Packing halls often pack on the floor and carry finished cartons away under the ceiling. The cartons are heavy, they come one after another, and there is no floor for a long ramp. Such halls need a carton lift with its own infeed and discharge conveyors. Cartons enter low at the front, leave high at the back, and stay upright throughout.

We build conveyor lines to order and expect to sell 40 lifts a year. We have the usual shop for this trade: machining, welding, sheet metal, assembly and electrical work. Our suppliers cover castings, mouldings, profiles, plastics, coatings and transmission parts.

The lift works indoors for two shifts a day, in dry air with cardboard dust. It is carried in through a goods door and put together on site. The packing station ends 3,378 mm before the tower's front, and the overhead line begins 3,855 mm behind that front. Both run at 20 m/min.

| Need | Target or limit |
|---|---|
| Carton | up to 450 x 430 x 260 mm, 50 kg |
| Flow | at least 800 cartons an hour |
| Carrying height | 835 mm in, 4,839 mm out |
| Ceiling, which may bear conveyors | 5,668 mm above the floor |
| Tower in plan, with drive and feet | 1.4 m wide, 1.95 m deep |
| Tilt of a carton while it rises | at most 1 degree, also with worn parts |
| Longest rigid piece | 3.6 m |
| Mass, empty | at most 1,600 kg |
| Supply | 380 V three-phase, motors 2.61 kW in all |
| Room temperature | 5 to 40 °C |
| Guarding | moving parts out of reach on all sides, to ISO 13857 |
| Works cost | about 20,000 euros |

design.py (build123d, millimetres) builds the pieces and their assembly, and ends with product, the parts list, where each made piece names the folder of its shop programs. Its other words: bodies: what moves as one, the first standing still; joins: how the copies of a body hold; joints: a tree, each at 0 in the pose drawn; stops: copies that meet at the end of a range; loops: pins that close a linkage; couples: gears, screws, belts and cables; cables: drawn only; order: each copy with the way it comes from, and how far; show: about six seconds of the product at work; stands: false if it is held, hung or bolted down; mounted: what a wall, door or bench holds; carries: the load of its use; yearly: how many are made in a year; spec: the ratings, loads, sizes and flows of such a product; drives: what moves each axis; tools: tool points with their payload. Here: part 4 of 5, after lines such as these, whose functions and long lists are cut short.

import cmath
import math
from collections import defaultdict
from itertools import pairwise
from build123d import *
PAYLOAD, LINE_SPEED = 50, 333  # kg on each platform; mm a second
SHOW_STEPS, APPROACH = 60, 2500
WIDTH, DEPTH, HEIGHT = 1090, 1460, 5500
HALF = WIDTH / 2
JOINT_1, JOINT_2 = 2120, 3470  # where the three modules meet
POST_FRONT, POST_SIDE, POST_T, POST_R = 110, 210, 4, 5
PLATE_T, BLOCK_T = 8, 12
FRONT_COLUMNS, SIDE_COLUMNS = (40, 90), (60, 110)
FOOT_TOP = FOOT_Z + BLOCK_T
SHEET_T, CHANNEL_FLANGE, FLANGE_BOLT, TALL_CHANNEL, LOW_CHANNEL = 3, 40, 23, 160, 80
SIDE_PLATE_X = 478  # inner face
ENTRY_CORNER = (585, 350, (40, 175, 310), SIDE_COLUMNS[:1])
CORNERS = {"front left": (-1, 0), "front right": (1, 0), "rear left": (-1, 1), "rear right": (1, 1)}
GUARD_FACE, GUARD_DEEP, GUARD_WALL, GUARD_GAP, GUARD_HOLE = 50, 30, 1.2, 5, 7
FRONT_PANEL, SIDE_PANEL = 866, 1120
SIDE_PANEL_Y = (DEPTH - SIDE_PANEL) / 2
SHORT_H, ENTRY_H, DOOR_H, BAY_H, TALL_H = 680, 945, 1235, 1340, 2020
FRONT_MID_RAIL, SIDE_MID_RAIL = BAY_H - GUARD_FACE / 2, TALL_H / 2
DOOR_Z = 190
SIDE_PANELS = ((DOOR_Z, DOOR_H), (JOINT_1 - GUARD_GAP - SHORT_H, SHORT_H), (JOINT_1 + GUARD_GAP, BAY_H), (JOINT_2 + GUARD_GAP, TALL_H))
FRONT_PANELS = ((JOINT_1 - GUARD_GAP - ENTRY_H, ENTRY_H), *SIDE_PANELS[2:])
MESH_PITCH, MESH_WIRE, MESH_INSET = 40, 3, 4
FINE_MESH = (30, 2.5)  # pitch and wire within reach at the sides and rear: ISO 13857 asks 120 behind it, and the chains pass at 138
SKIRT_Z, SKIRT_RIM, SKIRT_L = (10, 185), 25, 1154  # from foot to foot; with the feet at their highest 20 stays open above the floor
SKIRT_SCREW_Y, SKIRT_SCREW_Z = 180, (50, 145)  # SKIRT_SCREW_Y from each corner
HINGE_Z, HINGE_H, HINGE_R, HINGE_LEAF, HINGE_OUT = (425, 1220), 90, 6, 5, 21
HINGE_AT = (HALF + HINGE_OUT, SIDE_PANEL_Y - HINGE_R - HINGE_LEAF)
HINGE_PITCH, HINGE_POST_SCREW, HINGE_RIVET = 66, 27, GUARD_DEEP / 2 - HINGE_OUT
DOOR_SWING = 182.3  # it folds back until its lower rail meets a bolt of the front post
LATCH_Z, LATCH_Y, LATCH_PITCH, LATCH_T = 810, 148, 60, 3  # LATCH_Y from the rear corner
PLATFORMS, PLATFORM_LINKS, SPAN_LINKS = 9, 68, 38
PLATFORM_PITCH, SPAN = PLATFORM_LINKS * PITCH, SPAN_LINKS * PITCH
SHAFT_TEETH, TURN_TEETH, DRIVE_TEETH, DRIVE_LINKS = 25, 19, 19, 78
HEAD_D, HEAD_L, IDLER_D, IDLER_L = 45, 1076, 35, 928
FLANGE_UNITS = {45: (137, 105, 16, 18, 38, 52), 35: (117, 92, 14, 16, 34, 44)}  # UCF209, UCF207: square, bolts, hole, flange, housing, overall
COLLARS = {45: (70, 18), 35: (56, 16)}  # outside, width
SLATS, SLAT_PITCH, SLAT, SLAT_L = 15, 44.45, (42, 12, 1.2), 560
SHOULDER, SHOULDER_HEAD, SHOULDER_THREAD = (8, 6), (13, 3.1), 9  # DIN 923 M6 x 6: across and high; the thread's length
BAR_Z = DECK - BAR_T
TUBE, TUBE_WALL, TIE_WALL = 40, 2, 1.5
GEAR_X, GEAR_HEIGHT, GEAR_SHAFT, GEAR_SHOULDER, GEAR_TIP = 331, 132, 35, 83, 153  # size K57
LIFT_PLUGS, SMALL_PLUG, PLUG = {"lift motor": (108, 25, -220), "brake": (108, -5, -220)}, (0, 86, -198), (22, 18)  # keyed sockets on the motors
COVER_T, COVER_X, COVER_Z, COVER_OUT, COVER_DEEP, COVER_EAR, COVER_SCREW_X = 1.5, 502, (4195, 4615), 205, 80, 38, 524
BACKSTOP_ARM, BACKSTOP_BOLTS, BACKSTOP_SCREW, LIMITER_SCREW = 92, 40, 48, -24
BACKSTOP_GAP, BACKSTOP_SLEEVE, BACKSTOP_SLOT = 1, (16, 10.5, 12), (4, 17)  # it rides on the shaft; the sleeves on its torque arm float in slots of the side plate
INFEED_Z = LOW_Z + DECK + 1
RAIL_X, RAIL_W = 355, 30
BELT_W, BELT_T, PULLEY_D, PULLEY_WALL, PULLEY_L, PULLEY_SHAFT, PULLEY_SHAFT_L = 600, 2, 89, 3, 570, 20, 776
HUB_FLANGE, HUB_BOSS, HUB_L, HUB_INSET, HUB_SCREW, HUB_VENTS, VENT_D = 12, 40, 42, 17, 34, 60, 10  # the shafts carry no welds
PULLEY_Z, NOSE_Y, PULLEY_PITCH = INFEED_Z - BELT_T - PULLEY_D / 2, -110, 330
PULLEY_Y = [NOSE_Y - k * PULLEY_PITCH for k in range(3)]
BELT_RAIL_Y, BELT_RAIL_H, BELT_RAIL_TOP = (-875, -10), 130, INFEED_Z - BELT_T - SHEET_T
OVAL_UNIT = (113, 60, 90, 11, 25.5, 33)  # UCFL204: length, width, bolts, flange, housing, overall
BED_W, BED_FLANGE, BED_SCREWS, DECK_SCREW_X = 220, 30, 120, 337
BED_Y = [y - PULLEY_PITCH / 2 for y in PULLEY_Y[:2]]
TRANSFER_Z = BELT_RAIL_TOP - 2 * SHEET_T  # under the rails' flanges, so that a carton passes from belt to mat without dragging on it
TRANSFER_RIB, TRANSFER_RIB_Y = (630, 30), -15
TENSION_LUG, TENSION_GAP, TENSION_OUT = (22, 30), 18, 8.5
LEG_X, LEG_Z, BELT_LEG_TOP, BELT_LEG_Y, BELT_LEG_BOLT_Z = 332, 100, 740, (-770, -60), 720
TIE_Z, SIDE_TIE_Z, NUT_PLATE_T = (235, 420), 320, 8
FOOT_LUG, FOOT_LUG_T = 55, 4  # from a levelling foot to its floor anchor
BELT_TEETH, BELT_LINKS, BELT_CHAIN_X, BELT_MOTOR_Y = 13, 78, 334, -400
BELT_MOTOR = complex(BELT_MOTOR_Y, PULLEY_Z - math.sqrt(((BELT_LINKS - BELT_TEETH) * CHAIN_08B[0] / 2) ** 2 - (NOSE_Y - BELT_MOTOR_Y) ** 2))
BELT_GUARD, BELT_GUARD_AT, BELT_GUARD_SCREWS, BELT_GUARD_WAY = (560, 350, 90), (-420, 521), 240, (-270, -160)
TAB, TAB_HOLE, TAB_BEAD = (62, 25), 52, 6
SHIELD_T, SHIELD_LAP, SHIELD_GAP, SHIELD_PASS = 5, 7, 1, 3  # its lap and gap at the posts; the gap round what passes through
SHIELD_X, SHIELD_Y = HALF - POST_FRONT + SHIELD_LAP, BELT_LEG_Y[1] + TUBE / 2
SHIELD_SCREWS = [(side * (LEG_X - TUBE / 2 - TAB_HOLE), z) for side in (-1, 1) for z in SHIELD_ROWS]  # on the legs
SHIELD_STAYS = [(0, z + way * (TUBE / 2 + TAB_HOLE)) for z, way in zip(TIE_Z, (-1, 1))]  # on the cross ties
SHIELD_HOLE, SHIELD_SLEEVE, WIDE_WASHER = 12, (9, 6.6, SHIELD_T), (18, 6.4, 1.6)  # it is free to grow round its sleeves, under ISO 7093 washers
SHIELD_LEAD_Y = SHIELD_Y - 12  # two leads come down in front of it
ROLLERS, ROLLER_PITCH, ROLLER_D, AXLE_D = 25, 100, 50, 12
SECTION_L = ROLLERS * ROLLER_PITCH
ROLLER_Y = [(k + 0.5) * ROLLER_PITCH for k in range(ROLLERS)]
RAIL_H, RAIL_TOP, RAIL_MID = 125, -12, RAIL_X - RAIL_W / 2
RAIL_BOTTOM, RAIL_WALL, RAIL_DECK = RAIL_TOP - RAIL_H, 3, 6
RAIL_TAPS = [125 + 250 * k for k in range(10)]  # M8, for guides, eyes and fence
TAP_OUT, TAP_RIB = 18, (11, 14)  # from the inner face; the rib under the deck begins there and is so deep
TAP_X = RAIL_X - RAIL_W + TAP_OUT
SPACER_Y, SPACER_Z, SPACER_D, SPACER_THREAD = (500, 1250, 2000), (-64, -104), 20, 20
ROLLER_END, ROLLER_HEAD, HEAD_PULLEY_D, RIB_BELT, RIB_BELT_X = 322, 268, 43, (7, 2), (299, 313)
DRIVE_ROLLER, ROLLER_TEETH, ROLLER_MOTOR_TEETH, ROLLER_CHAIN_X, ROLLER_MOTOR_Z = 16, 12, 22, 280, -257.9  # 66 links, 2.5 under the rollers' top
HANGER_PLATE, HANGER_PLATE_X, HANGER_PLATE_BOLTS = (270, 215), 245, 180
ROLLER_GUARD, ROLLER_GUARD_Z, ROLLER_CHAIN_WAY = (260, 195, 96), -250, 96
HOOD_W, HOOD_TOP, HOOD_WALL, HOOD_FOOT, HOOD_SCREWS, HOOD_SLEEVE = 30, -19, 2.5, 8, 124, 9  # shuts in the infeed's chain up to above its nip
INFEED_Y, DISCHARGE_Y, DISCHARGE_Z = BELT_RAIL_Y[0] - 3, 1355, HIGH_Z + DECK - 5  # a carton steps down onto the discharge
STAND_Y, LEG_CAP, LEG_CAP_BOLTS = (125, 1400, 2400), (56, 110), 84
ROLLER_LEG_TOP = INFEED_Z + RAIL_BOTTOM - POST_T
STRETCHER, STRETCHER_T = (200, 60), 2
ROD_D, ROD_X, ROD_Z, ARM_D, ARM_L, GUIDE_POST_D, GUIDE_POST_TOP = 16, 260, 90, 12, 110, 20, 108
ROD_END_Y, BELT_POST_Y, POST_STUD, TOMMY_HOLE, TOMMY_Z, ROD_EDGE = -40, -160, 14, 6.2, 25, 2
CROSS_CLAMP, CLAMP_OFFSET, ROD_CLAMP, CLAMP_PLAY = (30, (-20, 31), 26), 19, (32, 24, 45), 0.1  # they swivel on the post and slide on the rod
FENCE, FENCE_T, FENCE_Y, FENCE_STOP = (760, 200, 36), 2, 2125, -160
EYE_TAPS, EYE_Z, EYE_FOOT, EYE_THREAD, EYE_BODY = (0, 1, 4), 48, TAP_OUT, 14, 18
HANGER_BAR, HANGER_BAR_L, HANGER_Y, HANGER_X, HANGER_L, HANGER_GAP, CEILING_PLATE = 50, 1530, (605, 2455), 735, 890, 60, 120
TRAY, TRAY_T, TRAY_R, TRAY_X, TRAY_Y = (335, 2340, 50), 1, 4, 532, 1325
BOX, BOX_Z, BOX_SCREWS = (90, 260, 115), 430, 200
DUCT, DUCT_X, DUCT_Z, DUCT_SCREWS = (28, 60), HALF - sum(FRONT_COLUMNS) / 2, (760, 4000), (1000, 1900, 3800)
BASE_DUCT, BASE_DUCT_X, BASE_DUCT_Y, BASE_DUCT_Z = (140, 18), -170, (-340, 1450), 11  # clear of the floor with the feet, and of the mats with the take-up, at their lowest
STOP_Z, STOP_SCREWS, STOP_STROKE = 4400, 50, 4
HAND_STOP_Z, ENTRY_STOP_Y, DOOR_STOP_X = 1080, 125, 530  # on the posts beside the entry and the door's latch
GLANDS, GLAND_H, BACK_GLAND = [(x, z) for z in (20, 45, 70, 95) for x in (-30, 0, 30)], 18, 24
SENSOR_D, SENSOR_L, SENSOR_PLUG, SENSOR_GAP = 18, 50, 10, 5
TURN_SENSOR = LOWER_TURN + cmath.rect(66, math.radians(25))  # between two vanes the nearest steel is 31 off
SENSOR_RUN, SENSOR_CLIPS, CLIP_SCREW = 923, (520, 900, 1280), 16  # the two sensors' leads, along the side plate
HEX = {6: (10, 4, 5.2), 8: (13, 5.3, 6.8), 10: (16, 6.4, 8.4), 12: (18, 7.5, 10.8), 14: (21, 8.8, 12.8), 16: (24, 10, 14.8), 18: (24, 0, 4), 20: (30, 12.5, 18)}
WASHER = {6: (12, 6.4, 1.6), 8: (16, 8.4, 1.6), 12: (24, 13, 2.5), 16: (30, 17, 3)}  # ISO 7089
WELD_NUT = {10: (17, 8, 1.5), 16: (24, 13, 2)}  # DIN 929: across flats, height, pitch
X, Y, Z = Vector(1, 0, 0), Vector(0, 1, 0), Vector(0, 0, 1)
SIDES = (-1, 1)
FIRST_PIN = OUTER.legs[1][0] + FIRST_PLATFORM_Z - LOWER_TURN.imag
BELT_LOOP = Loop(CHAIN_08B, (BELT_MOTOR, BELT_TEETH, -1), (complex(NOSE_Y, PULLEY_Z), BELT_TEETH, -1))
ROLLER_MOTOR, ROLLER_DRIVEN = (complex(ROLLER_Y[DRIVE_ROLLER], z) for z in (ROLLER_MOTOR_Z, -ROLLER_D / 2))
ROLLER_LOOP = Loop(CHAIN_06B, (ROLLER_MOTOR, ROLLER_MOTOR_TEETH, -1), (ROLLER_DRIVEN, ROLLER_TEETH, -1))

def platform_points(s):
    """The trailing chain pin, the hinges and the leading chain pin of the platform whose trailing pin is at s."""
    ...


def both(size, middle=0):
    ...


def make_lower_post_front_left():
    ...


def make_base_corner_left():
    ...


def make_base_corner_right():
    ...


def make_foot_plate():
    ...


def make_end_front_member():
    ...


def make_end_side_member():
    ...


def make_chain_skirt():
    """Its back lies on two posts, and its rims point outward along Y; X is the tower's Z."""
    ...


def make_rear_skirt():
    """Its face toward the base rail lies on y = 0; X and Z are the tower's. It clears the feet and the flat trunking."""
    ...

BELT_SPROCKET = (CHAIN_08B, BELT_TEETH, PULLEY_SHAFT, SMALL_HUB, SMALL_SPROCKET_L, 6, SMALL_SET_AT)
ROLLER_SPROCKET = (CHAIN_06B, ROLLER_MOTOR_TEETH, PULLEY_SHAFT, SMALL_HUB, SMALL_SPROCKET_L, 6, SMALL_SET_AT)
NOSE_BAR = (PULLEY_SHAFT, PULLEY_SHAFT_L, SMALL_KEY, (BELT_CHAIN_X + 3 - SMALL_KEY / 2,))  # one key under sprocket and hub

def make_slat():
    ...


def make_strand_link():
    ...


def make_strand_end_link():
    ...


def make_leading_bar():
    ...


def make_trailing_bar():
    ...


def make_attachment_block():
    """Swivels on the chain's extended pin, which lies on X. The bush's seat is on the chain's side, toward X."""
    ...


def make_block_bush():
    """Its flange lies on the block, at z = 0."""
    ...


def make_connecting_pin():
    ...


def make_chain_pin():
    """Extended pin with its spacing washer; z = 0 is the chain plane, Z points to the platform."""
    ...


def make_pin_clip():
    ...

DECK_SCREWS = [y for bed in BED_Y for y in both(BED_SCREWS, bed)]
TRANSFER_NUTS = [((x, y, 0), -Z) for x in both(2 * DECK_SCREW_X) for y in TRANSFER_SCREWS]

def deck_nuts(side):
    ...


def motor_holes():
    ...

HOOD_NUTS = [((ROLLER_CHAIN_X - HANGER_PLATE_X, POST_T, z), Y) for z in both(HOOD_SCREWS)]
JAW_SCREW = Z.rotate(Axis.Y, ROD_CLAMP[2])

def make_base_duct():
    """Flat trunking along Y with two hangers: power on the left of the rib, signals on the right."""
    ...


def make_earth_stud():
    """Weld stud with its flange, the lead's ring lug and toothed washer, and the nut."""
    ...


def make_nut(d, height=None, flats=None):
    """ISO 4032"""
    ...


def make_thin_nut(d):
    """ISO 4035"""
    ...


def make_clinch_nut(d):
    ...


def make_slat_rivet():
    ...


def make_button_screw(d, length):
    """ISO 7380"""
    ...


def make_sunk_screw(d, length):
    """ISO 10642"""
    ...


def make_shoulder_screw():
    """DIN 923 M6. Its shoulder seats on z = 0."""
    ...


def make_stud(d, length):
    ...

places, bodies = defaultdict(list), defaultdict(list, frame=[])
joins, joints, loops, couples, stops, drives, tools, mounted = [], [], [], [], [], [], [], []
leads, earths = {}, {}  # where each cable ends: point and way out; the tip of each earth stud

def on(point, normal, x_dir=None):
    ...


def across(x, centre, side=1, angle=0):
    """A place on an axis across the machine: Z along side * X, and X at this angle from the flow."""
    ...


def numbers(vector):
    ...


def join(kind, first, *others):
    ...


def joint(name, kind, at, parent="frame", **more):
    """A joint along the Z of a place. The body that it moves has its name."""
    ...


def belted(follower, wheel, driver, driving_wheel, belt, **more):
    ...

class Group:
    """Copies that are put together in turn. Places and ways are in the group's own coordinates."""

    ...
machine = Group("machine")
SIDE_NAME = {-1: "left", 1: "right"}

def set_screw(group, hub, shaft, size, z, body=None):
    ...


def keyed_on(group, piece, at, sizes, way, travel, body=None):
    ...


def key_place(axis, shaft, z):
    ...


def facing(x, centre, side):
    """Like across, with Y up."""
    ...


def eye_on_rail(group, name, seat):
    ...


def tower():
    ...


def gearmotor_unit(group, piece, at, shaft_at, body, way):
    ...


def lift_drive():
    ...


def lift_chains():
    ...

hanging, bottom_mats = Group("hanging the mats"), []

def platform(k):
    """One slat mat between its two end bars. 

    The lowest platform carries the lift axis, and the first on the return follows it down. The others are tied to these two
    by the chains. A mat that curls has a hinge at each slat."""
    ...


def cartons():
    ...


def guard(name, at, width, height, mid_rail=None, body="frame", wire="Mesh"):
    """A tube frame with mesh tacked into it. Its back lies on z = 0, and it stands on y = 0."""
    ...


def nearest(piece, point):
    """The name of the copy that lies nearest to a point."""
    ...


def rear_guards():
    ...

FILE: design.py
def guards():
    for z, height in FRONT_PANELS:
        guard(f"front guard at {z}", on((0, POST_T, z), -Y, X), FRONT_PANEL, height, height == TALL_H and FRONT_MID_RAIL)
    for side in SIDES:
        for z, height in SIDE_PANELS:
            body = "door" if (side, z) == (1, DOOR_Z) else "frame"
            guard(f"{SIDE_NAME[side]} guard at {z}", on((side * HALF, DEPTH / 2, z), X * side, Y * side), SIDE_PANEL, height, height == TALL_H and SIDE_MID_RAIL, body,
                  "Fine mesh" if z < JOINT_2 else "Mesh")
    for side in SIDES:
        machine.put("Chain skirt", on((side * HALF, DEPTH / 2, sum(SKIRT_Z) / 2), Y * side, Z), X * side)
        machine.screw_to_sheet("Button screw M6x10", [on((side * (HALF + COVER_T), y, z), X * side)
                                                      for y in both(DEPTH - 2 * SKIRT_SCREW_Y, DEPTH / 2) for z in SKIRT_SCREW_Z])
    for z in HINGE_Z:
        at = Pos(*HINGE_AT, z)
        machine.step([machine.copy("Hinge post leaf", at), machine.copy("Hinge door leaf", at, "door")], X, 60)
        machine.each("Hinge rivet", [at * on((HINGE_RIVET, HINGE_R, dz), -Y) for dz in both(HINGE_PITCH)], body="door")
        machine.screw_to_sheet("Button screw M6x16", [at * on((HINGE_LEAF - HINGE_OUT, -HINGE_POST_SCREW, dz), X) for dz in both(HINGE_PITCH)])
    joint("door", "hinge", on((*HINGE_AT, HINGE_Z[0]), -Z), range=[0, DOOR_SWING])
    switch = on((HALF, DEPTH - LATCH_Y, LATCH_Z), X, Y)
    machine.put("Door switch", switch)
    machine.screw_to_sheet("Button screw M6x35", [switch * Pos(0, y, 26) for y in both(LATCH_PITCH)])
    leads["door switch"] = switch.position + Vector(13, 0, -45), -Z
    key = on((HALF + GUARD_DEEP, DEPTH - SIDE_PANEL_Y - GUARD_FACE / 2, LATCH_Z), X, Y)
    machine.put("Door key", key, body="door")
    machine.each("Latch rivet", [key * Pos(0, y, LATCH_T) for y in both(LATCH_PITCH)], body="door")
    folded = [nearest("Side guard rail", (HALF, SIDE_PANEL_Y, DOOR_Z)), nearest("Bolt M12x16", (HALF, SIDE_COLUMNS[0], DOOR_Z + GUARD_FACE))]
    stops.extend([{"joint": "door", "at": 0, "between": ["Latch stile-1", "Lower post rear right-1"]}, {"joint": "door", "at": DOOR_SWING, "between": folded}])


def trestle(group, piece, y):
    """Two legs with their ties and nut plates, welded."""
    legs = [group.put(piece, on((-LEG_X, y, LEG_Z), Z, -X), -X)]
    ties = group.step([group.copy("Cross tie", on((TUBE / 2 - LEG_X, y, z), X, Z)) for z in TIE_Z], X, 50)
    legs.append(group.put(piece, Pos(LEG_X, y, LEG_Z), X))
    for side, leg in zip(SIDES, legs):
        join("weld", leg, *ties, group.nut_plate("Leg nut plate", on((side * LEG_X, y, LEG_Z), -Z, X)))
    return legs, ties


def leg_earth(group, leg, y):
    group.earth(y, leg, on((-LEG_X - TUBE / 2, y, earths["entry"].Z), -X))


def anchor_feet(ys):
    spots = [Pos(side * (LEG_X - FOOT_LUG), y) for y in ys for side in SIDES]
    mounted.extend(machine.each("Stud M10x16", [at * Pos(Z=16) for at in spots]))
    machine.each("Nut M10", [at * Pos(Z=FOOT_LUG_T) for at in spots])


def levelling_feet(group, ys):
    spots = [on((side * LEG_X, y, 0), Z, X * -side) for y in ys for side in SIDES]
    group.each("Thin nut M16", [at * on((0, 0, LEG_Z - NUT_PLATE_T), -Z) for at in spots])
    group.step([group.copy("Levelling foot", at) for at in spots], -Z, 80)


def small_drive(group, name, face_x, chain_x, centre, loop, piece, sizes):
    """A 0.37 kW gearmotor with its sprocket. It is pushed down in the slots of its plate to tension the chain."""
    at, angle = across(face_x, centre, 1, 180), loop.tooth_angle(centre)
    motor = gearmotor_unit(group, "Conveyor gearmotor", at, across(face_x, centre, 1, angle), name, -X)
    group.on_washers(8, 20, [at * Pos(x, y, POST_T) for _, x, y in motor_holes()[1:]])
    sprocket = keyed_on(group, piece, across(chain_x, centre, -1, angle), sizes, X, 60, name)
    leads[name] = (group.at * at * Pos(SMALL_PLUG) * Pos(Z=-PLUG[1])).position, Vector(group.way(-X))
    return motor, sprocket


def guard_tabs(group, plate, face, size, rows):
    """Four or two tapped tabs on a motor plate, inside the ends of its guard."""
    for side in SIDES:
        for y in rows:
            join("weld", plate, group.put("Guard tab", face * on((side * (size[0] / 2 - COVER_T), y, size[2]), X * -side, -Z), X))


def fit_guard(group, piece, face, size, rows):
    group.put(piece, face, X, 150)
    group.each("Button screw M6x10", [face * on((side * size[0] / 2, y, size[2] - TAB_HOLE), X * side) for side in SIDES for y in rows])


def shield_tabs(stand, legs, ties):
    """Tapped tabs, flush with the stand's face toward the tower, and welded from the other side."""
    roots = [*[(legs[x > 0], X * -x) for x, _ in SHIELD_SCREWS], *zip(ties, (-Z, Z))]
    for (x, z), (tube, way) in zip(SHIELD_SCREWS + SHIELD_STAYS, roots):
        join("weld", tube, stand.put("Guard tab", on((x, SHIELD_Y, z), -Y, way) * Pos(X=-TAB_HOLE), Y))


def front_shield(group):
    """It is screwed to the stand's tabs from the tower's side, so that it can't be undone while the belt is in place."""
    seats = [on((x, SHIELD_Y, z), Y) for x, z in SHIELD_SCREWS + SHIELD_STAYS]
    group.put("Front shield", Pos(Y=SHIELD_Y), Y)
    group.each("Shield sleeve", seats)
    group.each("Wide washer", [at * Pos(Z=SHIELD_T) for at in seats])
    group.each("Button screw M6x16", [at * Pos(Z=SHIELD_T + WIDE_WASHER[2]) for at in seats])


def belt_pulley(name, centre):
    """A shell with two hubs welded in, held on its shaft by set screws. Gives the group, the shell and, at the nose, the sprocket."""
    pulley, drum, line = (Group(f"{name} {what}", body=name) for what in ("pulley", "drum", "shaft"))
    angle, nose = BELT_LOOP.tooth_angle(complex(NOSE_Y, PULLEY_Z)), centre.real == NOSE_Y
    axis, seats = across(0, centre, 1, angle), [across(end * (PULLEY_L / 2 - HUB_INSET), centre, end, angle) for end in SIDES]
    shell = drum.put("Pulley shell", axis * Pos(Z=-PULLEY_L / 2))
    join("weld", shell, *drum.each("Pulley hub", seats))
    pulley.add(drum, Z * 100)
    line.put("Nose shaft" if nose else "Pulley shaft", axis)
    if nose:
        line.put("Pulley key", key_place(axis, PULLEY_SHAFT, NOSE_BAR[3][0]))
    pulley.add(line, X * 800)
    for seat in seats:
        set_screw(pulley, seat, PULLEY_SHAFT, (6, 10), HUB_SCREW)
    return pulley, shell, nose and keyed_on(pulley, "Belt sprocket", across(BELT_CHAIN_X, centre, -1, angle), BELT_SPROCKET, X, 100)


def metering_belt():
    unit, stand = Group("metering belt"), Group("belt stand")
    legs, _ = trestle(stand, "Belt leg", BELT_LEG_Y[0])
    ties = stand.step([stand.copy("Side tie", on((side * LEG_X, BELT_LEG_Y[0] + TUBE / 2, SIDE_TIE_Z), Y, Z)) for side in SIDES], Y, 50)
    far_legs, far_ties = trestle(stand, "Belt leg", BELT_LEG_Y[1])
    for tie, *pair in zip(ties, legs, far_legs):
        join("weld", tie, *pair)
    plate_x = LEG_X - TUBE / 2 - POST_T
    plate = stand.put("Belt motor plate", across(plate_x, BELT_MOTOR), Z, 500)
    join("weld", plate, legs[1], far_legs[1], ties[1])
    face = facing(plate_x + POST_T + BELT_GUARD[2], complex(*BELT_GUARD_AT), -1)
    guard_tabs(stand, plate, face, BELT_GUARD, both(BELT_GUARD_SCREWS))
    shield_tabs(stand, far_legs, far_ties)
    for y, pair in zip(BELT_LEG_Y, (legs, far_legs)):
        for side, leg in zip(SIDES, pair):
            nut = stand.put("Weld nut M10", across(side * (LEG_X + TUBE / 2 - TUBE_WALL), complex(y, BELT_LEG_BOLT_Z), -side), Z, 50)
            join("weld", leg, nut)  # tacked through the leg's open top
            stand.plug("Tube plug", leg, Pos(side * LEG_X, y, BELT_LEG_TOP))
        leg_earth(stand, pair[0], y)
    levelling_feet(stand, BELT_LEG_Y)
    motor, driver = small_drive(stand, "belt motor", plate_x, BELT_CHAIN_X, BELT_MOTOR, BELT_LOOP, "Belt sprocket", BELT_SPROCKET)
    unit.add(stand, Z * -100)

    names = "metering belt", "middle pulley", "tail pulley"
    pulleys, shells, (driven, *_) = zip(*[belt_pulley(name, complex(y, PULLEY_Z)) for y, name in zip(PULLEY_Y, names)])
    for side in SIDES:
        rail = Group(f"belt rail {SIDE_NAME[side]}")
        web = rail.sheet(f"Belt rail {SIDE_NAME[side]}", on((side * RAIL_X, 0, BELT_RAIL_TOP), Y, X), deck_nuts(side), Z * 80)
        lug = on((side * RAIL_X, PULLEY_Y[2] + OVAL_UNIT[0] / 2 + TENSION_GAP, PULLEY_Z), Y, X * side)
        join("weld", web, rail.put("Tension lug", lug, X * side))
        bearings = [facing(side * RAIL_X, complex(y, PULLEY_Z), side) for y in PULLEY_Y]
        for at, name in zip(bearings, names):
            rail.step([rail.copy("Pulley bearing housing", at), rail.copy("Pulley bearing insert", at, name)], X * side, 50)
        rail.each("Bolt M10x25", [at * on((x, 0, -SHEET_T), -Z) for at in bearings for x in both(OVAL_UNIT[2])])
        rail.each("Nut M10", [at * Pos(x, 0, OVAL_UNIT[3]) for at in bearings for x in both(OVAL_UNIT[2])])
        seat = on((side * DECK_SCREW_X, BELT_POST_Y, BELT_RAIL_TOP), Z, X * side)
        rail.put("Belt guide post", seat, travel=30)
        rail.each("Nut M8", [seat * on((0, 0, -SHEET_T), -Z)], 12)
        if side < 0:
            seat = on((-DECK_SCREW_X, NOSE_Y, BELT_RAIL_TOP), Z, -X)
            eye_on_rail(rail, "belt eye", seat)
            rail.each("Nut M8", [seat * on((0, 0, -SHEET_T), -Z)], 12)
        rail.each("Nut M8", [lug * Pos(TENSION_OUT, 0, PLATE_T) * Rot(Z=90)])
        rail.each("Bolt M8x40", [lug * Pos(TENSION_OUT, 0, 40 - TENSION_GAP)])  # set to 600 N in each run of the belt
        unit.add(rail, X * side * 120)
        unit.each("Bolt M10x20", [across(side * RAIL_X, complex(y, BELT_LEG_BOLT_Z), side) for y in BELT_LEG_Y])
        for at, name, pulley in zip(bearings, names, pulleys):
            if side < 0:
                unit.add(pulley, X * 100, Z * 150)
            set_screw(unit, at, PULLEY_SHAFT, (6, 6), sum(OVAL_UNIT[4:]) / 2, name)
    for y in BED_Y:
        unit.put("Slider bed", on((0, y, INFEED_Z - BELT_T), -X, Y), Z)
    front_shield(unit)
    bridge = Group("transfer bridge")
    join("weld", bridge.sheet("Transfer plate", Pos(Z=TRANSFER_Z), TRANSFER_NUTS, Z * 80), bridge.put("Transfer rib", on((0, TRANSFER_RIB_Y, TRANSFER_Z), Y, X), -Z))
    unit.add(bridge, Y * 150)
    unit.screw_to_sheet("Button screw M6x12", [Pos(x, y, BELT_RAIL_TOP) for (x, y, _), _ in TRANSFER_NUTS])
    unit.screw_to_sheet("Button screw M6x12", [Pos(side * DECK_SCREW_X, y, INFEED_Z - BELT_T) for side in SIDES for y in DECK_SCREWS])
    belt, = unit.thread([unit.copy("Metering belt", across(0, complex(PULLEY_Y[1], PULLEY_Z)))])
    chain, = unit.thread([unit.copy("Belt drive chain", across(BELT_CHAIN_X, 0j))])
    fit_guard(unit, "Belt drive guard", face, BELT_GUARD, both(BELT_GUARD_SCREWS))
    for y, name, shell in zip(PULLEY_Y, names, shells):
        joint(name, "hinge", across(0, complex(y, PULLEY_Z), -1))
        if y != NOSE_Y:
            belted(name, shell, names[0], shells[0], belt)
    belted("belt motor", driver, names[0], driven, chain)
    drives.append({"joint": names[0], "by": motor, "rated": 45, "peak": 80, "speed": 420})  # 0.37 kW at 70 rpm
    machine.add(unit, Y * -300)
    anchor_feet(BELT_LEG_Y)


def roller_section(name, at):
    """25 rollers between two extruded rails. A chain turns one of them, and ribbed belts pass the drive on."""
    unit = Group(name, at)
    rails = {side: on((side * (RAIL_X - RAIL_W), SECTION_L * (side < 0), RAIL_TOP), Y * side, X * side) for side in SIDES}
    names = [f"{name} rollers" if k == DRIVE_ROLLER else f"{name} roller {k + 1}" for k in range(ROLLERS)]
    centres, rollers = [complex(y, -ROLLER_D / 2) for y in ROLLER_Y], []
    unit.put("Roller rail", rails[-1])
    unit.each("Rail spacer", [across(0, complex(y, z)) for y in SPACER_Y for z in SPACER_Z])
    for k, (body, centre) in enumerate(zip(names, centres)):
        axis = across(0, centre, 1, ROLLER_LOOP.tooth_angle(ROLLER_DRIVEN))
        piece = "Drive roller" if k == DRIVE_ROLLER else "Roller"
        rollers.append(unit.step([unit.copy(piece, axis, body), unit.copy(f"{piece} axle", axis)], X, 30)[0])
        joint(body, "hinge", at * across(0, centre, -1))
    belts = unit.thread([unit.copy("Ribbed belt", across(RIB_BELT_X[k % 2], (a + b) / 2)) for k, (a, b) in enumerate(pairwise(centres))])
    for k in sorted(range(ROLLERS - 1), key=lambda k: abs(k + 0.5 - DRIVE_ROLLER)):
        driven, driver = (k, k + 1) if k < DRIVE_ROLLER else (k + 1, k)
        belted(names[driven], rollers[driven], names[driver], rollers[driver], belts[k])
    if name == "infeed":  # the discharge is out of reach
        unit.each("Finger guard", [across(RAIL_X - RAIL_W, (a + b) / 2) for a, b in pairwise(centres)], 50)
    unit.put("Roller rail", rails[1], X)
    unit.each("Bolt M8x45", [across(side * (RAIL_X - 1.5), complex(y, z), side) for side in SIDES for y in SPACER_Y for z in SPACER_Z])

    drive = Group(f"{name} drive", at)
    bracket = drive.sheet("Roller motor bracket", on((HANGER_PLATE_X, ROLLER_MOTOR.real, RAIL_BOTTOM), Y, X), HOOD_NUTS, Z * 80)
    face = facing(HANGER_PLATE_X + POST_T + ROLLER_GUARD[2], complex(ROLLER_MOTOR.real, ROLLER_GUARD_Z), -1)
    guard_tabs(drive, bracket, face, ROLLER_GUARD, [0])
    motor, sprocket = small_drive(drive, f"{name} motor", HANGER_PLATE_X, ROLLER_CHAIN_X, ROLLER_MOTOR, ROLLER_LOOP, "Roller sprocket", ROLLER_SPROCKET)
    if name == "infeed":
        hood = Pos(ROLLER_CHAIN_X, ROLLER_MOTOR.real, RAIL_BOTTOM)
        drive.put("Chain hood", hood)
        feet = [hood * Pos(Y=y) for y in both(HOOD_SCREWS)]
        drive.each("Hood sleeve", feet)
        drive.each("Washer M6", [foot * Pos(Z=HOOD_FOOT) for foot in feet])
        drive.screw_to_sheet("Button screw M6x20", [foot * Pos(Z=HOOD_FOOT + WASHER[6][2]) for foot in feet])
    stations = [(1, y) for y in both(HANGER_PLATE_BOLTS, ROLLER_MOTOR.real)]
    stations += [(side, y) for side in SIDES for y in SUPPORTS[name]]
    for side, y in sorted(stations):  # nuts go along the slot
        unit.put("Nut M8", Pos(side * RAIL_MID, y, RAIL_BOTTOM + RAIL_WALL) * Rot(Z=90), Y, SECTION_L - y + 20)
    unit.add(drive, Z * -160)
    unit.each("Bolt M8x16", [on((RAIL_MID, y, RAIL_BOTTOM - POST_T), -Z) for _, y in stations[:2]])
    chain, = unit.thread([unit.copy("Roller drive chain", across(ROLLER_CHAIN_X, 0j))])
    belted(f"{name} motor", sprocket, names[DRIVE_ROLLER], rollers[DRIVE_ROLLER], chain)
    fit_guard(unit, "Roller drive guard", face, ROLLER_GUARD, [0])
    drives.append({"joint": names[DRIVE_ROLLER], "by": motor, "rated": 25, "peak": 44, "speed": 764})  # 0.37 kW at 127 rpm

    for k, tap in enumerate(EYE_TAPS if name == "infeed" else EYE_TAPS[1:], 1):
        eye_on_rail(unit, f"{name} eye {k}", Pos(TAP_X, RAIL_TAPS[tap], RAIL_TOP))
    return unit


def guide_rods(name, piece, z, end_y, post_ys, belt_posts=()):
    """A rod on each side. Its clamps are slid to meet the cross clamps on the posts, and then all screws are tightened."""
    stations = [*[(TAP_X, y) for y in post_ys], *belt_posts]
    for side in SIDES:
        machine.each("Guide post", [on((side * TAP_X, y, z + RAIL_TOP), Z, X * side) for y in post_ys])
        crosses = [on((side * x, y, z + ROD_Z), Z, X * side) for x, y in stations]
        machine.each("Cross clamp", crosses, 40)
        machine.each("Set screw M8x10", [at * on((0, -GUIDE_POST_D / 2 - 10, 0), -Y) for at in crosses], 20, then=[Z * 50, Y * 200] * (name == "discharge"))
        guide = Group(f"{name} guide {SIDE_NAME[side]}")
        guide.put(piece, on((side * ROD_X, end_y, z + ROD_Z), -Y, X * side))
        for y in sorted(y + side * CLAMP_OFFSET for _, y in stations):
            jaw = on((side * ROD_X, y, z + ROD_Z), Z, X * side)
            guide.put("Rod clamp", jaw, Y, end_y - y + ROD_CLAMP[1])
            guide.each("Set screw M6x10", [jaw * on(JAW_SCREW * (ROD_D / 2 + 10), JAW_SCREW)], 20)
        machine.add(guide, X * -side * 120, Z * 50)
        machine.each("Set screw M8x10", [at * Pos(0, CLAMP_OFFSET, ARM_D / 2 + 10) for at in crosses], 20)


def stop_station(name, at, wall, then=()):
    station = machine.step([machine.copy("Stop station", at), machine.copy("Stop button", at, name)], at.z_axis.direction, 80)
    joint(name, "slide", at * on((0, 0, 46), -Z), range=[0, STOP_STROKE], holds_by=station)
    stops.append({"joint": name, "at": STOP_STROKE, "between": station})
    machine.each("Button screw M6x12", [at * on((0, y, -wall), -Z) for y in both(STOP_SCREWS)], then=then)
    leads[name] = (at * Pos(0, -48, 42)).position, -at.y_axis.direction


def infeed():
    section = Pos(0, INFEED_Y, INFEED_Z) * Rot(Z=180)
    machine.add(roller_section("infeed", section), Y * -100)
    for name, stations in (("twin stand", STAND_Y[:2]), ("end stand", STAND_Y[2:])):
        stand, ys, stretcher = Group(name), [INFEED_Y - y for y in stations], None
        for y in ys:
            legs, ties = trestle(stand, "Roller leg", y)
            for side, leg in zip(SIDES, legs):
                join("weld", leg, stand.put("Leg cap", on((side * LEG_X, y, ROLLER_LEG_TOP), Z, X * side)))
            if y == INFEED_Y - STAND_Y[0]:
                leg_earth(stand, legs[0], y)
            if len(ys) > 1:
                stretcher = stretcher or stand.put("Stretcher", on((0, y + TUBE / 2, TIE_Z[0] + TUBE / 2 + STRETCHER[1]), -Y, -X), -Y)
                join("weld", stretcher, ties[0])
        levelling_feet(stand, ys)
        machine.add(stand, X * 800)
        anchor_feet(ys)
    machine.each("Bolt M8x16", [section * on((side * RAIL_MID, y, RAIL_BOTTOM - POST_T), -Z) for side in SIDES for y in SUPPORTS["infeed"]])
    fence = on((RAIL_X - RAIL_W, INFEED_Y - FENCE_Y, INFEED_Z + RAIL_TOP), X, Y)
    machine.put("Side fence", fence, Z)
    machine.each("Button screw M8x16", [fence * on((y - FENCE_Y, FENCE_T, TAP_OUT), Y) for y in RAIL_TAPS[7:]])
    stop_station("lower stop", fence * Pos(FENCE_STOP, FENCE[1] / 2 + 20, FENCE_T), FENCE_T)
    guide_rods("infeed", "Guide rod", INFEED_Z, ROD_END_Y, [INFEED_Y - RAIL_TAPS[k] for k in (2, 6)], [(DECK_SCREW_X, BELT_POST_Y)])


def discharge():
    """The first length of the overhead line. It rests on the head beam and hangs from the ceiling."""
    section = Pos(0, DISCHARGE_Y, DISCHARGE_Z)
    unit = roller_section("discharge", section)
    stud = "discharge", section * on((HALF + 60, HANGER_Y[0] - HANGER_BAR / 2, RAIL_BOTTOM - HANGER_BAR / 2), -Y)
    bars = [unit.sheet("Hanger bar", on((-HANGER_BAR_L / 2, y, RAIL_BOTTOM - HANGER_BAR / 2), X, Z), (), Z * -100, studs) for y, studs in zip(HANGER_Y, ([stud], []))]
    unit.step([unit.copy("Catch tray", on((side * TRAY_X, TRAY_Y, RAIL_BOTTOM), Y, -X)) for side in SIDES], Z, 100)
    unit.each("Bolt M8x12", [on((side * x, y, RAIL_BOTTOM - TUBE_WALL), -Z) for side in SIDES for y in HANGER_Y for x in (RAIL_MID, TRAY_X)], 70)
    unit.each("Nut M8", [Pos(side * TRAY_X, y, RAIL_BOTTOM + TRAY_T) for side in SIDES for y in HANGER_Y])
    spots = [Pos(side * HANGER_X, y, RAIL_BOTTOM) for side in SIDES for y in HANGER_Y]
    for y, bar in zip(HANGER_Y, bars):
        unit.plug("Hanger bar plug", bar, *[across(side * HANGER_BAR_L / 2, complex(y, RAIL_BOTTOM - HANGER_BAR / 2), side) for side in SIDES])
    unit.each("Stud M16x190", [at * Pos(Z=105) for at in spots])
    for nut, seats in (("Lock nut M16", [at * on((0, 0, -HANGER_BAR), -Z) for at in spots]), ("Nut M16", spots)):  # the bar lies on the lock nut
        unit.each("Washer M16", seats, 120)
        unit.each(nut, [at * Pos(Z=WASHER[16][2]) for at in seats], 120)
    unit.each("Thin nut M16", [at * Pos(Z=HANGER_GAP - 8) for at in spots], 60)
    for k, at in enumerate(spots, 1):
        hanger = Group(f"hanger {k}", section * at * Pos(Z=HANGER_GAP + NUT_PLATE_T))
        tube, top = hanger.put("Hanger", Location()), hanger.put("Ceiling plate", Pos(Z=HANGER_L))
        join("weld", tube, top, hanger.nut_plate("Hanger nut plate", Rot(X=180)))
        unit.add(hanger, Z * 80)
        mounted.append(top)
    machine.add(unit, Z * 20, Y * 400)
    machine.each("Bolt M8x16", [section * on((side * RAIL_MID, SUPPORTS["discharge"][0], RAIL_BOTTOM - SHEET_T), -Z) for side in SIDES])
    guide_rods("discharge", "Discharge guide rod", DISCHARGE_Z, DISCHARGE_Y + SECTION_L, [DISCHARGE_Y + RAIL_TAPS[k] for k in (0, 5, 9)])


BOX_AT = on((DUCT_X, DEPTH, BOX_Z), Y, -X)


def electrics():
    machine.put("Terminal box", BOX_AT)
    machine.each("Button screw M6x12", [BOX_AT * on((0, y, -POST_T), -Z) for y in both(BOX_SCREWS)], then=[X * -150, Y * 200])
    machine.put("Cable duct", Pos(DUCT_X, DEPTH, DUCT_Z[0]), Y, 300)
    machine.screw_to_sheet("Button screw M6x12", [on((DUCT_X, DEPTH + 2, z), Y) for z in DUCT_SCREWS], 80)
    stop_station("upper stop", on((-DUCT_X, DEPTH, STOP_Z), Y, X), POST_T, [X * 150, Y * 200])
    stop_station("entry stop", on((-HALF, ENTRY_STOP_Y, HAND_STOP_Z), -X, -Y), POST_T, [X * 150, Y * -200])
    stop_station("door stop", on((DOOR_STOP_X, DEPTH, HAND_STOP_Z), Y, -X), POST_T, [X * -150, Y * 200])

SUPPORTS = {"infeed": [y for stand in STAND_Y for y in both(LEG_CAP_BOLTS, stand)], "discharge": [DEPTH - POST_T - FLANGE_BOLT - DISCHARGE_Y, *HANGER_Y]}
SHOW_TRAVEL = [PLATFORM_PITCH * k / SHOW_STEPS for k in range(SHOW_STEPS + 1)]
MAT_POINTS = [[platform_points(FIRST_PIN + k * PLATFORM_PITCH + travel) for travel in SHOW_TRAVEL] for k in range(PLATFORMS)]

show_values = {name: row for k in range(PLATFORMS) for name, row in platform(k).items()}
tower()
electrics()
rear_guards()
lift_drive()
lift_chains()
machine.steps += hanging.steps
metering_belt()
infeed()
discharge()
show_values |= cartons()
guards()


def show():
    steps = []
    for k, travel in enumerate(SHOW_TRAVEL):
        fed = math.degrees(APPROACH + travel)
        move = {name: row[k] for name, row in show_values.items()}
        move |= {"infeed rollers": -fed / (ROLLER_D / 2), "discharge rollers": fed / (ROLLER_D / 2), "metering belt": fed / (PULLEY_D / 2 + BELT_T)}
        steps.append({"move": {name: round(value, 7) for name, value in move.items()}, "seconds": round(SHOW_TRAVEL[1] / LINE_SPEED, 4) if k else 3, "steady": True})
    return steps


# ---------------------------------------------------------------- cables


def cable(d, finish, start, *moves):
    """Each move sets new coordinates; corners are bent at four diameters."""
    corners = [start]
    for move in moves:
        corners.append(Vector(*[move.get(axis, old) for axis, old in zip("xyz", corners[-1])]))
    through = []
    for k, (a, b) in enumerate(pairwise(corners)):
        way = (b - a).normalized()
        ends = a + way * 4 * d * (k > 0), b - way * 4 * d * (k < len(moves) - 1)
        through += [["frame", numbers(end), numbers(way)] for end in ends]
    return {"d": d, "finish": finish, "through": through}


def lead(name, d, *moves):
    return cable(d, "black rubber" if "motor" in name or name == "brake" else "grey plastic", leads[name][0], *moves)


def earth_lead(stud, end, *moves):
    return cable(5, "#7fae2a plastic", earths[stud], *moves, dict(zip("xyz", end)))


def gland(k, top):
    """The x, y and z of one of the glands on the terminal box's top or bottom."""
    return (BOX_AT * Pos(GLANDS[k][0], (BOX[1] / 2 + GLAND_H) * (1 if top else -1), GLANDS[k][1])).position


def down_the_post(k, x, y):
    """Into the upright trunking, at this place in its section, and down to a gland."""
    gx, gy, gz = gland(k, True)
    return dict(x=DUCT_X + x, y=DEPTH + y), dict(z=DUCT_Z[0] - 45), dict(x=gx, y=gy, z=gz + 45), dict(z=gz)


def along_the_plate(k):
    """Through the clips on the side plate, and down to the gland in the box's back."""
    return (dict(x=SIDE_PLATE_X + PLATE_T + 3, y=470, z=both(6, SENSOR_RUN)[k]), dict(y=1360 + 10 * k), dict(z=BOX_Z + 170), dict(x=DUCT_X, z=BOX_Z + 70),
            dict(z=BOX_Z + 4 - 8 * k), dict(y=DEPTH - GLAND_H))


def under_the_base(k, x):
    """Into the trunking under the base, at this place in its width, and along the rear up to a gland."""
    gx, gy, gz = gland(k, False)
    return dict(x=BASE_DUCT_X + x, z=BASE_DUCT_Z + BASE_DUCT[1] / 2), dict(y=gy), dict(x=gx, z=FOOT_TOP + 50 - 14 * (k % 3)), dict(z=gz)


INFEED_RUN, DISCHARGE_RUN, TRAY_RUN = INFEED_Z - 160, DISCHARGE_Z - 205, DISCHARGE_Z - 128
DROP_Y, DROP_X, DROP_Z, OVER_PLATE = -700, HALF - 12, DUCT_Z[1] + 70, sum(ENTRY_CORNER[:2]) + 25

# The cabinet stands apart and plugs into the terminal box. Its supply rails:
#   380 V three-phase, from the lockable isolator and a 16 A breaker, through two safety contactors and a breaker each
#     (10 A for the lift, 6 A for a conveyor) to the inverters, which guard their motors against overload
#   220 V, from one phase and a 1 A fuse, through the brake contactor, which the safety relay drops
#   24 V DC, from a 2.5 A power supply and a 2 A fuse, for the PLC, the safety relay and the sensors
# Lift motor, 3.5 A (7 A peak): 2.2 kW inverter; 4 x 1.5 mm2 with earth, and a pair for its cut-out
# Lift brake, 0.25 A: brake contactor, rectifier in the motor; 3 x 1 mm2
# Belt, infeed and discharge motors, 1.1 A (2.2 A peak) each: 0.75 kW inverters; 4 x 1 mm2 with earth, and a pair
# Infeed eyes 1 to 3 (next carton, gap, queue) and discharge eyes 1 and 2 (carton out, line full): PLC inputs; M12 leads
# Belt eye (carton waiting; if it stays covered, a carton has stalled or met the lintel) and overhang eye (stops the lift if it is
#   covered when a platform starts to rise): PLC inputs; M12 leads
# Platform sensor (one pulse a platform, which releases the belt) and rotation sensor (3.7 pulses a second): PLC inputs; M12 leads
# Lower, entry, door and upper stops and door switch: both channels in series on the safety relay; 4 x 0.5 mm2
# Earth: each motor by its own core; 6 mm2 leads between studs, from the box to the tower, across its joints and on to each conveyor
cables = [
    lead("lift motor", 10, dict(z=DROP_Z + 90), *down_the_post(7, -6, 52)),
    lead("brake", 7, dict(z=DROP_Z + 70), *down_the_post(5, -6, 38)),
    lead("discharge motor", 9, dict(x=-25), dict(y=2880), dict(y=2700, z=DISCHARGE_RUN), dict(y=1720), dict(x=DROP_X + 35), dict(y=DEPTH + 52),
         dict(z=DROP_Z), *down_the_post(6, 6, 52)),
    *[lead(f"discharge eye {k + 1}", 5, dict(x=390 + 10 * k), dict(z=TRAY_RUN), dict(y=DEPTH + 14 + 8 * k), dict(z=DISCHARGE_RUN), dict(x=DROP_X),
           dict(z=DROP_Z), *down_the_post(3 * k, 6, 14 + 8 * k)) for k in range(2)],
    lead("upper stop", 6, dict(z=DISCHARGE_RUN), dict(x=DROP_X), dict(z=DROP_Z + 20), *down_the_post(1, -5, 20)),
    lead("door switch", 6, dict(z=DUCT_Z[0] - 70), dict(y=DEPTH + 110), dict(x=gland(8, True).X), dict(y=gland(8, True).Y, z=630), dict(z=gland(8, True).Z)),
    lead("door stop", 6, dict(z=DUCT_Z[0]), dict(x=gland(9, True).X, y=gland(9, True).Y, z=650), dict(z=gland(9, True).Z)),
    lead("rotation sensor", 5, dict(x=HALF - 9), dict(y=TURN_SENSOR.real + 60, z=SENSOR_RUN - 3), *along_the_plate(0)),
    lead("platform sensor", 5, dict(z=OVER_PLATE), dict(x=HALF - 40), dict(y=380), *along_the_plate(1)),
    lead("belt motor", 9, dict(x=BASE_DUCT_X - 40), *under_the_base(6, -40)),
    lead("infeed motor", 9, dict(x=25), dict(y=-2400), dict(x=BASE_DUCT_X - 55, z=INFEED_RUN), dict(y=DROP_Y), *under_the_base(7, -55)),
    *[lead(f"infeed eye {k + 1}", 5, dict(x=-385), dict(y=INFEED_Y - RAIL_TAPS[tap] + 70, z=INFEED_RUN - 12), dict(x=BASE_DUCT_X + 10 * k - 15),
           dict(y=DROP_Y), *under_the_base(5 - k, 10 * k - 15)) for k, tap in enumerate(EYE_TAPS)],
    lead("lower stop", 6, dict(x=RAIL_X + 14, z=INFEED_RUN), dict(x=BASE_DUCT_X + 17), dict(y=DROP_Y), *under_the_base(1, 17)),
    lead("belt eye", 5, dict(x=-400), dict(z=INFEED_RUN - 15), dict(y=-480), dict(x=BASE_DUCT_X + 29), *under_the_base(2, 29)),
    lead("overhang eye", 5, dict(x=9 - HALF), dict(z=OVER_PLATE), dict(x=-425), dict(y=SHIELD_LEAD_Y), dict(z=INFEED_RUN - 30), dict(y=-500),
         dict(x=BASE_DUCT_X + 41), *under_the_base(8, 41)),
    lead("entry stop", 6, dict(z=INFEED_RUN - 45), dict(y=SHIELD_LEAD_Y), dict(x=-410), dict(y=-520), dict(x=BASE_DUCT_X + 53), *under_the_base(9, 53)),
    earth_lead("box", gland(0, False), dict(y=DEPTH + 45), dict(y=gland(0, False).Y, z=gland(0, False).Z - 35)),
    *[earth_lead((z, -1), earths[z, 1], dict(y=DEPTH + 40), dict(z=earths[z, 1].Z)) for z in (JOINT_1, JOINT_2)],
    earth_lead("head", earths["discharge"], dict(x=earths["discharge"].X)),
    earth_lead("entry", earths[BELT_LEG_Y[1]], dict(y=BELT_LEG_Y[1])),
    earth_lead(BELT_LEG_Y[0], earths[INFEED_Y - STAND_Y[0]], dict(x=-RAIL_X - 40), dict(y=INFEED_Y - STAND_Y[0])),
]


# ---------------------------------------------------------------- bill of materials

MINT, GREY, ORANGE, ZINC, BLACK, ALUMINIUM = "#8ecab4 paint", "#b4b2ae paint", "#d23c14 paint", "zinc steel", "blackened steel", "aluminium"
S235, C45, DC01 = "mild steel S235", "steel C45", "steel DC01"
MADE = {
    (S235, MINT): (
        *[f"{module} post {corner}" for module in ("Lower", "Upper") for corner in CORNERS], "Middle post", "Base corner left", "Base corner right",
        "Entry corner", "Splice corner", "Head corner", "Top corner", "Foot plate", "Joint front member", "Joint side member", "End front member",
        "End side member", "Lintel", "Head beam", "Lower side plate", "Head side plate", "Short stile", "Entry stile", "Base stile", "Bay stile",
        "Tall stile", "Hinge stile", "Latch stile", "Front guard rail", "Side guard rail", "Takeup slide", "Slide lug", "Fixed lug", "Takeup tie",
        "Guide upright", "Short guide bracket", "Long guide bracket", "Lower track shelf", "Upper track shelf", "Motor base", "Jack lug",
        "Belt motor plate", "Guard tab", "Belt leg", "Cross tie", "Side tie", "Leg nut plate", "Roller motor bracket", "Roller leg", "Leg cap",
        "Stretcher", "Side fence"),
    (DC01, "black paint"): ("Chain skirt", "Rear skirt"),
    (S235, GREY): ("Hanger bar", "Hanger", "Hanger nut plate", "Ceiling plate"),
    (S235, ZINC): (
        "Attachment block", "Belt rail left", "Belt rail right", "Tension lug", "Pulley shell", "Pulley hub", "Slider bed", "Transfer plate",
        "Transfer rib", "Guide post", "Belt guide post", "Eye bracket", "Sensor bracket", "Pulse ring"),
    ("structural steel S355", ZINC): ("Leading bar", "Trailing bar"),
    ("stainless steel 304", "stainless steel"): ("Guide rod", "Discharge guide rod"),
    ("acetal (POM)", "black plastic"): ("Head mat wheel", "Idler mat wheel"),
    (C45, BLACK): (
        "Head sprocket", "Idler sprocket", "Drive sprocket", "Turning sprocket", "Belt sprocket", "Roller sprocket", "Short stub axle", "Long stub axle"),
    (C45, "steel"): ("Head shaft", "Idler shaft", "Nose shaft", "Pulley shaft"),
    (DC01, ORANGE): ("Belt drive guard", "Roller drive guard"),
    (DC01, GREY): ("Drive cover",),
    ("galvanised steel DX51D", ZINC): ("Catch tray",),
    ("PA12", "grey plastic"): ("Chain hood",),
    ("PET", "clear"): ("Front shield",),
    ("aluminium 6063-T6", ALUMINIUM): ("Slat", "Roller rail", "Rail spacer"),
    ("HDPE", "#1e9678 plastic"): ("Chain guide", "Wear strip"),
}


def tapped(d, pitch, start, end, male=False):
    return {"male": male, "d": d, "pitch": pitch, "from": list(start), "to": list(end)}


def unit(name, finish, grams, material=S235, threads=()):
    return {"bought": name, "finish": finish, "material": material, "grams": round(grams, 1)} | ({"threads": list(threads)} if threads else {})


def grub_thread(shaft, outside, z, d=6, pitch=1):
    return [tapped(d, pitch, (0, outside / 2, z), (0, shaft / 2, z))]


LIFT_CHAIN = "roller chain 12A-1, 612 links, matched set with an extended pin and spring clip at every 68th"
STRAND = "anti-backbend platform chain, pitch 44.45, cranked links with A-1 attachments"
LIFT_MOTOR = "helical-bevel gearmotor K57, 34:1, 42 rpm, brake motor 380 V 1.5 kW IP55 with thermal cut-out and keyed plug, spring brake 20 N m"
SMALL_MOTOR = "helical gearmotor 20:1, 70 rpm, motor 380 V 0.37 kW IP55 with thermal cut-out and keyed plug"
ROLLER = "conveyor roller 50 x 1.5 with ribbed-belt head and sprung 12 mm axle"
DRIVEN_ROLLER = f"conveyor roller 50 x 1.5 with ribbed-belt head, {ROLLER_TEETH}-tooth 06B sprocket and sprung 12 mm axle"
BACKSTOP, HINGE = "sprag backstop with its own bearings and torque arm, bore 45, 600 N m", "cast stainless hinge 90 with raised pin"
INTERLOCK, STOP = "tongue safety switch 24 V, two channels, with 30 N catch", "latching emergency stop station 24 V, two channels, with M6 inserts"
BLUE, IRON = "#2a3f8f paint", "cast iron"
BOUGHT = {
    "Outer chain": unit(LIFT_CHAIN, BLACK, 17500, C45), "Inner chain": unit(LIFT_CHAIN, BLACK, 17500, C45),
    "Chain pin": unit(LIFT_CHAIN, BLACK, 13, C45), "Connecting pin": unit(LIFT_CHAIN, BLACK, 6, C45),
    "Strand link": unit(STRAND, BLACK, 75, C45), "Block bush": unit("wrapped flanged bush ISO 3547, PTFE-lined, 6 x 8 x 8", "steel", 2),
    "Strand end link": unit(STRAND, BLACK, 125, C45, [tapped(6, 1, (0, SLAT_PITCH / 2, BAR_Z), (0, SLAT_PITCH / 2, BAR_Z - 18))]),
    "Drive chain": unit(f"roller chain 12A-1, {DRIVE_LINKS} links", BLACK, 2230, C45),
    "Belt drive chain": unit(f"roller chain 08B-1, {BELT_LINKS} links", BLACK, 690, C45), "Roller drive chain": unit("roller chain 06B-1, 66 links", BLACK, 260, C45),
    "Lift gearmotor": unit(LIFT_MOTOR, BLUE, 47000, IRON), "Lift gearmotor shaft": unit(LIFT_MOTOR, "steel", 1100, C45),
    "Conveyor gearmotor": unit(SMALL_MOTOR, "#2c3036 paint", 9500, "aluminium A380", [tapped(8, 1.25, (x, y, 0), (x, y, -14)) for _, x, y in motor_holes()[1:]]),
    "Conveyor gearmotor shaft": unit(SMALL_MOTOR, "steel", 210, C45),
    "Torque limiter": unit("friction torque limiter with 19-tooth 12A sprocket, set to 280 N m", BLACK, 2200, C45, grub_thread(GEAR_SHAFT, 58, LIMITER_SCREW, 8, 1.25)),
    "Backstop housing": unit(BACKSTOP, BLACK, 1800, C45, [tapped(10, 1.5, (-BACKSTOP_ARM, y, 0), (-BACKSTOP_ARM, y, 14)) for y in both(BACKSTOP_BOLTS)]),
    "Backstop race": unit(BACKSTOP, "steel", 700, C45, grub_thread(HEAD_D, 65, BACKSTOP_SCREW, 8, 1.25)),
    "Backstop sleeve": unit("spacer sleeve {} x {} x {}".format(*BACKSTOP_SLEEVE), ZINC, 11),
    "Bearing outer ring": {"bought": "BEARING 6205"}, "Bearing inner ring": {"bought": "BEARING 6205"},
    "Pin clip": unit("circlip DIN 471 6", BLACK, 0.1, "spring steel") | {"flexible": True},
    "Bore clip": unit("circlip DIN 472 52 x 2", BLACK, 9, "spring steel") | {"flexible": True},
    "Shaft clip": unit("circlip DIN 471 25 x 1.2", BLACK, 2.5, "spring steel") | {"flexible": True},
    "Head key": unit("parallel key DIN 6885 A 14 x 9 x 125", "steel", 120, C45), "Idler key": unit("parallel key DIN 6885 A 10 x 8 x 90", "steel", 55, C45),
    "Pulley key": unit("parallel key DIN 6885 A 6 x 6 x 50", "steel", 14, C45),
    **{f"{kind} collar": unit("shaft collar {} x {} x {}".format(d, *COLLARS[d]), ZINC, grams, threads=grub_thread(d, COLLARS[d][0], COLLARS[d][1] / 2, 8, 1.25))
       for kind, d, grams in (("Head", HEAD_D, 310), ("Idler", IDLER_D, 185))},
    "Cross clamp": unit("guide rail cross clamp 20 x 12", ALUMINIUM, 75, "aluminium 6061-T6", [
        tapped(8, 1.25, (0, CROSS_CLAMP[1][0], 0), (0, -GUIDE_POST_D / 2, 0)), tapped(8, 1.25, (0, CLAMP_OFFSET, CROSS_CLAMP[2] / 2), (0, CLAMP_OFFSET, ARM_D / 2))]),
    "Rod clamp": unit("guide rail clamp for 16 round rail, with 12 mm pin", "stainless steel", 160, "stainless steel 304",
                      [tapped(6, 1, numbers(JAW_SCREW * ROD_CLAMP[0] / 2), numbers(JAW_SCREW * ROD_D / 2))]),
    "Finger guard": unit("finger guard for ribbed-belt rollers at 100 pitch", "grey plastic", 35, "PA6"),
    "Roller": unit(ROLLER, ZINC, 1250), "Roller axle": unit(ROLLER, ZINC, 600),
    "Drive roller": unit(DRIVEN_ROLLER, ZINC, 1350), "Drive roller axle": unit(DRIVEN_ROLLER, ZINC, 600),
    "Ribbed belt": unit("ribbed belt 3 PJ 336", "black rubber", 6, "rubber"), "Metering belt": unit("polyurethane conveyor belt 600 x 2 with two K8 guide strips, closed by a laced joint", "#16281e plastic", 2430, "TPU"),
    "Levelling foot": unit("levelling foot M16 x 140 with fixing lug", ZINC, 480, threads=[tapped(16, 2, (0, 0, 28), (0, 0, 140), True)]),
    "Hinge post leaf": unit(HINGE, "stainless steel", 180, "stainless steel 304"), "Hinge door leaf": unit(HINGE, "stainless steel", 95, "stainless steel 304"),
    **{f"{use} rivet": unit(f"blind rivet ISO 15983 4.8 x {length}", "stainless steel", 2, "stainless steel 304") | {"set": True}
       for use, length in (("Hinge", 12), ("Latch", 10), ("Slat", 8))},
    **{f"Weld nut M{d}": unit(f"weld nut DIN 929 M{d}, unplated", "steel", flats ** 2 * high * 0.0045, threads=[tapped(d, pitch, (0, 0, 0), (0, 0, high))])
       for d, (flats, high, pitch) in WELD_NUT.items()},
    "Cable clip": unit("cable clamp for two 5 mm leads", ZINC, 9), "Hood sleeve": unit("spacer sleeve 9 x 6.6 x 8", ZINC, 2),
    "Shield sleeve": unit("spacer sleeve {} x {} x {}".format(*SHIELD_SLEEVE), ZINC, 1.2), "Wide washer": unit("large washer ISO 7093 M6", ZINC, 2.8),
    "Shoulder screw": unit("pan head shoulder screw DIN 923 M6 x 6, 5.8, thread lock", ZINC, 7, "cold-heading steel C10C", [tapped(6, 1, (0, 0, 0), (0, 0, -SHOULDER_THREAD), True)]),
    "Earth stud": unit("earth weld stud M6 x 16, unplated, with ring lug, toothed washer and nut", "steel", 11),
    "Door switch": unit(INTERLOCK, "grey plastic", 90, "PA6-GF30"), "Door key": unit(INTERLOCK, "stainless steel", 110, "stainless steel 304"),
    "Stop station": unit(STOP, "#e8c010 plastic", 150, "PC", [tapped(6, 1, (0, y, 0), (0, y, 12)) for y in both(STOP_SCREWS)]),
    "Stop button": unit(STOP, "#c0281e plastic", 25, "PC"),
    "Photo eye": unit("diffuse photoelectric sensor with background suppression 24 V 0.5 W, M18 nose, M12 plug", "#1a9a8c plastic", 30, "PBT-GF30", [tapped(18, 1, (0, 0, EYE_THREAD), (0, 0, 0), True)]),
    "Inductive sensor": unit("inductive sensor M18, flush, 24 V 0.3 W, range 8 mm, M12 plug", "chrome", 60, "brass C360", [tapped(18, 1, (0, 0, SENSOR_L), (0, 0, 2), True)]),
    "Sensor nut": unit("lock nut M18 x 1", "chrome", 8, "brass C360", [tapped(18, 1, (0, 0, 0), (0, 0, HEX[18][2]))]),
    "Terminal box": unit("terminal box IP65 with terminals, earth stud, glands and keyed 40-pole connector, 400 V 16 A", GREY, 2600,
                         threads=[tapped(6, 1, (0, y, 0), (0, y, 12)) for y in both(BOX_SCREWS)]),
    "Cable duct": unit("two-way cable trunking 28 x 60", "grey plastic", 1400, "PVC"), "Base duct": unit("two-way floor trunking 140 x 18 with fixing lugs", "grey plastic", 1400, "PVC"),
    **{f"{tube} plug": unit(f"ribbed tube plug {size}", "#b9c4be plastic", 6, "LDPE")
       for tube, size in (("Stile", "50 x 30 x 1.2"), ("Tube", "40 x 40 x 2"), ("Hanger bar", "50 x 50 x 2"))},
    "Carton": unit("corrugated carton 450 x 430 x 260", "#b98552 paint", 600, "card") | {"prop": True},
    "Low carton": unit("corrugated carton 450 x 430 x 150", "#b98552 paint", 480, "card") | {"prop": True},
}
for kind, code, shaft, sizes, finish, grams in (("Head", "UCF209", HEAD_D, FLANGE_UNITS[HEAD_D], "#3a4658 paint", (1600, 700)),
                                                ("Idler", "UCF207", IDLER_D, FLANGE_UNITS[IDLER_D], "#3a4658 paint", (1050, 480)),
                                                ("Pulley", "UCFL204, plated", PULLEY_SHAFT, OVAL_UNIT, "chrome", (300, 160))):
    BOUGHT[f"{kind} bearing housing"] = unit(f"flange bearing {code}", finish, grams[0], IRON)
    BOUGHT[f"{kind} bearing insert"] = unit(f"flange bearing {code}", "steel", grams[1], "bearing steel 100Cr6", grub_thread(shaft, shaft + 12, sum(sizes[4:]) / 2))
# Screws and nuts on platforms, hubs, bearings, stub axles, backstop, wear strips and motors go in with medium threadlocker
STANDARDS = {"Bolt": "ISO4017", "Nut": "ISO4032", "Thin nut": "ISO4035", "Button screw": "ISO7380", "Sunk screw": "ISO10642", "Set screw": "ISO4026",
             "Stud": "ROD", "Lock nut": "ISO7040", "Clinch nut": "CLINCH", "Washer": "ISO7089"}


def bill():
    pieces = {name: {"folder": name.lower().replace(" ", "_"), "material": material, "finish": finish} for (material, finish), names in MADE.items() for name in names}
    pieces["Hanger nut plate"]["folder"] = pieces["Leg nut plate"]["folder"]
    pieces["Guide post"]["threads"] = [tapped(8, 1.25, (0, 0, -2), (0, 0, -POST_STUD), True)]
    pieces["Lower side plate"]["threads"] = [tapped(SENSOR_D, 1, *[(TURN_SENSOR.real, TURN_SENSOR.imag, z) for z in (0, PLATE_T)])]
    pieces["Roller rail"]["threads"] = [tapped(8, 1.25, (TAP_OUT, 0, z), (TAP_OUT, TAP_RIB[1], z)) for z in RAIL_TAPS]
    for name in places:
        kind, _, size = name.rpartition(" ")
        if kind in STANDARDS:
            pieces[name] = {"bought": f"{STANDARDS[kind]} {size}", "finish": BLACK if size.startswith("M12") else ZINC}
        elif kind in ("Mesh", "Fine mesh"):
            (width, height), (pitch, wire) = map(int, size.split("x")), (MESH_PITCH, MESH_WIRE) if kind == "Mesh" else FINE_MESH
            pieces[name] = unit(f"welded wire mesh {pitch} x {pitch} x {wire}, cut {width} x {height}", MINT, width * height * 0.0124 * wire ** 2 / pitch)
    return pieces | BOUGHT


def copies(piece, shape):
    return [at * shape for at in places[piece]]


if __name__ == "__main__":
    assembly = Compound(children=[
        *copies("Strand end link", make_strand_end_link()),  # Strand end link
        *copies("Strand link", make_strand_link()),  # Strand link
        *copies("Slat", make_slat()),  # Slat
        *copies("Slat rivet", make_slat_rivet()),  # Slat rivet
        *copies("Trailing bar", make_trailing_bar()),  # Trailing bar
        *copies("Attachment block", make_attachment_block()),  # Attachment block
        *copies("Block bush", make_block_bush()),  # Block bush
        *copies("Sunk screw M6x25", make_sunk_screw(6, 25)),  # Sunk screw M6x25
        *copies("Shoulder screw", make_shoulder_screw()),  # Shoulder screw
        *copies("Sunk screw M6x20", make_sunk_screw(6, 20)),  # Sunk screw M6x20
        *copies("Leading bar", make_leading_bar()),  # Leading bar
        *copies("Chain pin", make_chain_pin()),  # Chain pin
        *copies("Pin clip", make_pin_clip()),  # Pin clip
        *copies("Connecting pin", make_connecting_pin()),  # Connecting pin
        *copies("Base corner left", make_base_corner_left()),  # Base corner left
        *copies("Base corner right", make_base_corner_right()),  # Base corner right
        *copies("End front member", make_end_front_member()),  # End front member
        *copies("End side member", make_end_side_member()),  # End side member
        *copies("Foot plate", make_foot_plate()),  # Foot plate
        *copies("Chain skirt", make_chain_skirt()),  # Chain skirt
        *copies("Rear skirt", make_rear_skirt()),  # Rear skirt
        *copies("Base duct", make_base_duct()),  # Base duct
        *copies("Clinch nut M6", make_clinch_nut(6)),  # Clinch nut M6
        *copies("Button screw M6x10", make_button_screw(6, 10)),  # Button screw M6x10
        *copies("Stud M16x60", make_stud(16, 60)),  # Stud M16x60
        *copies("Thin nut M16", make_thin_nut(16)),  # Thin nut M16
        *copies("Nut M16", make_nut(16)),  # Nut M16
        *copies("Lower post front left", make_lower_post_front_left()),  # Lower post front left
        *copies("Earth stud", make_earth_stud()),  # Earth stud
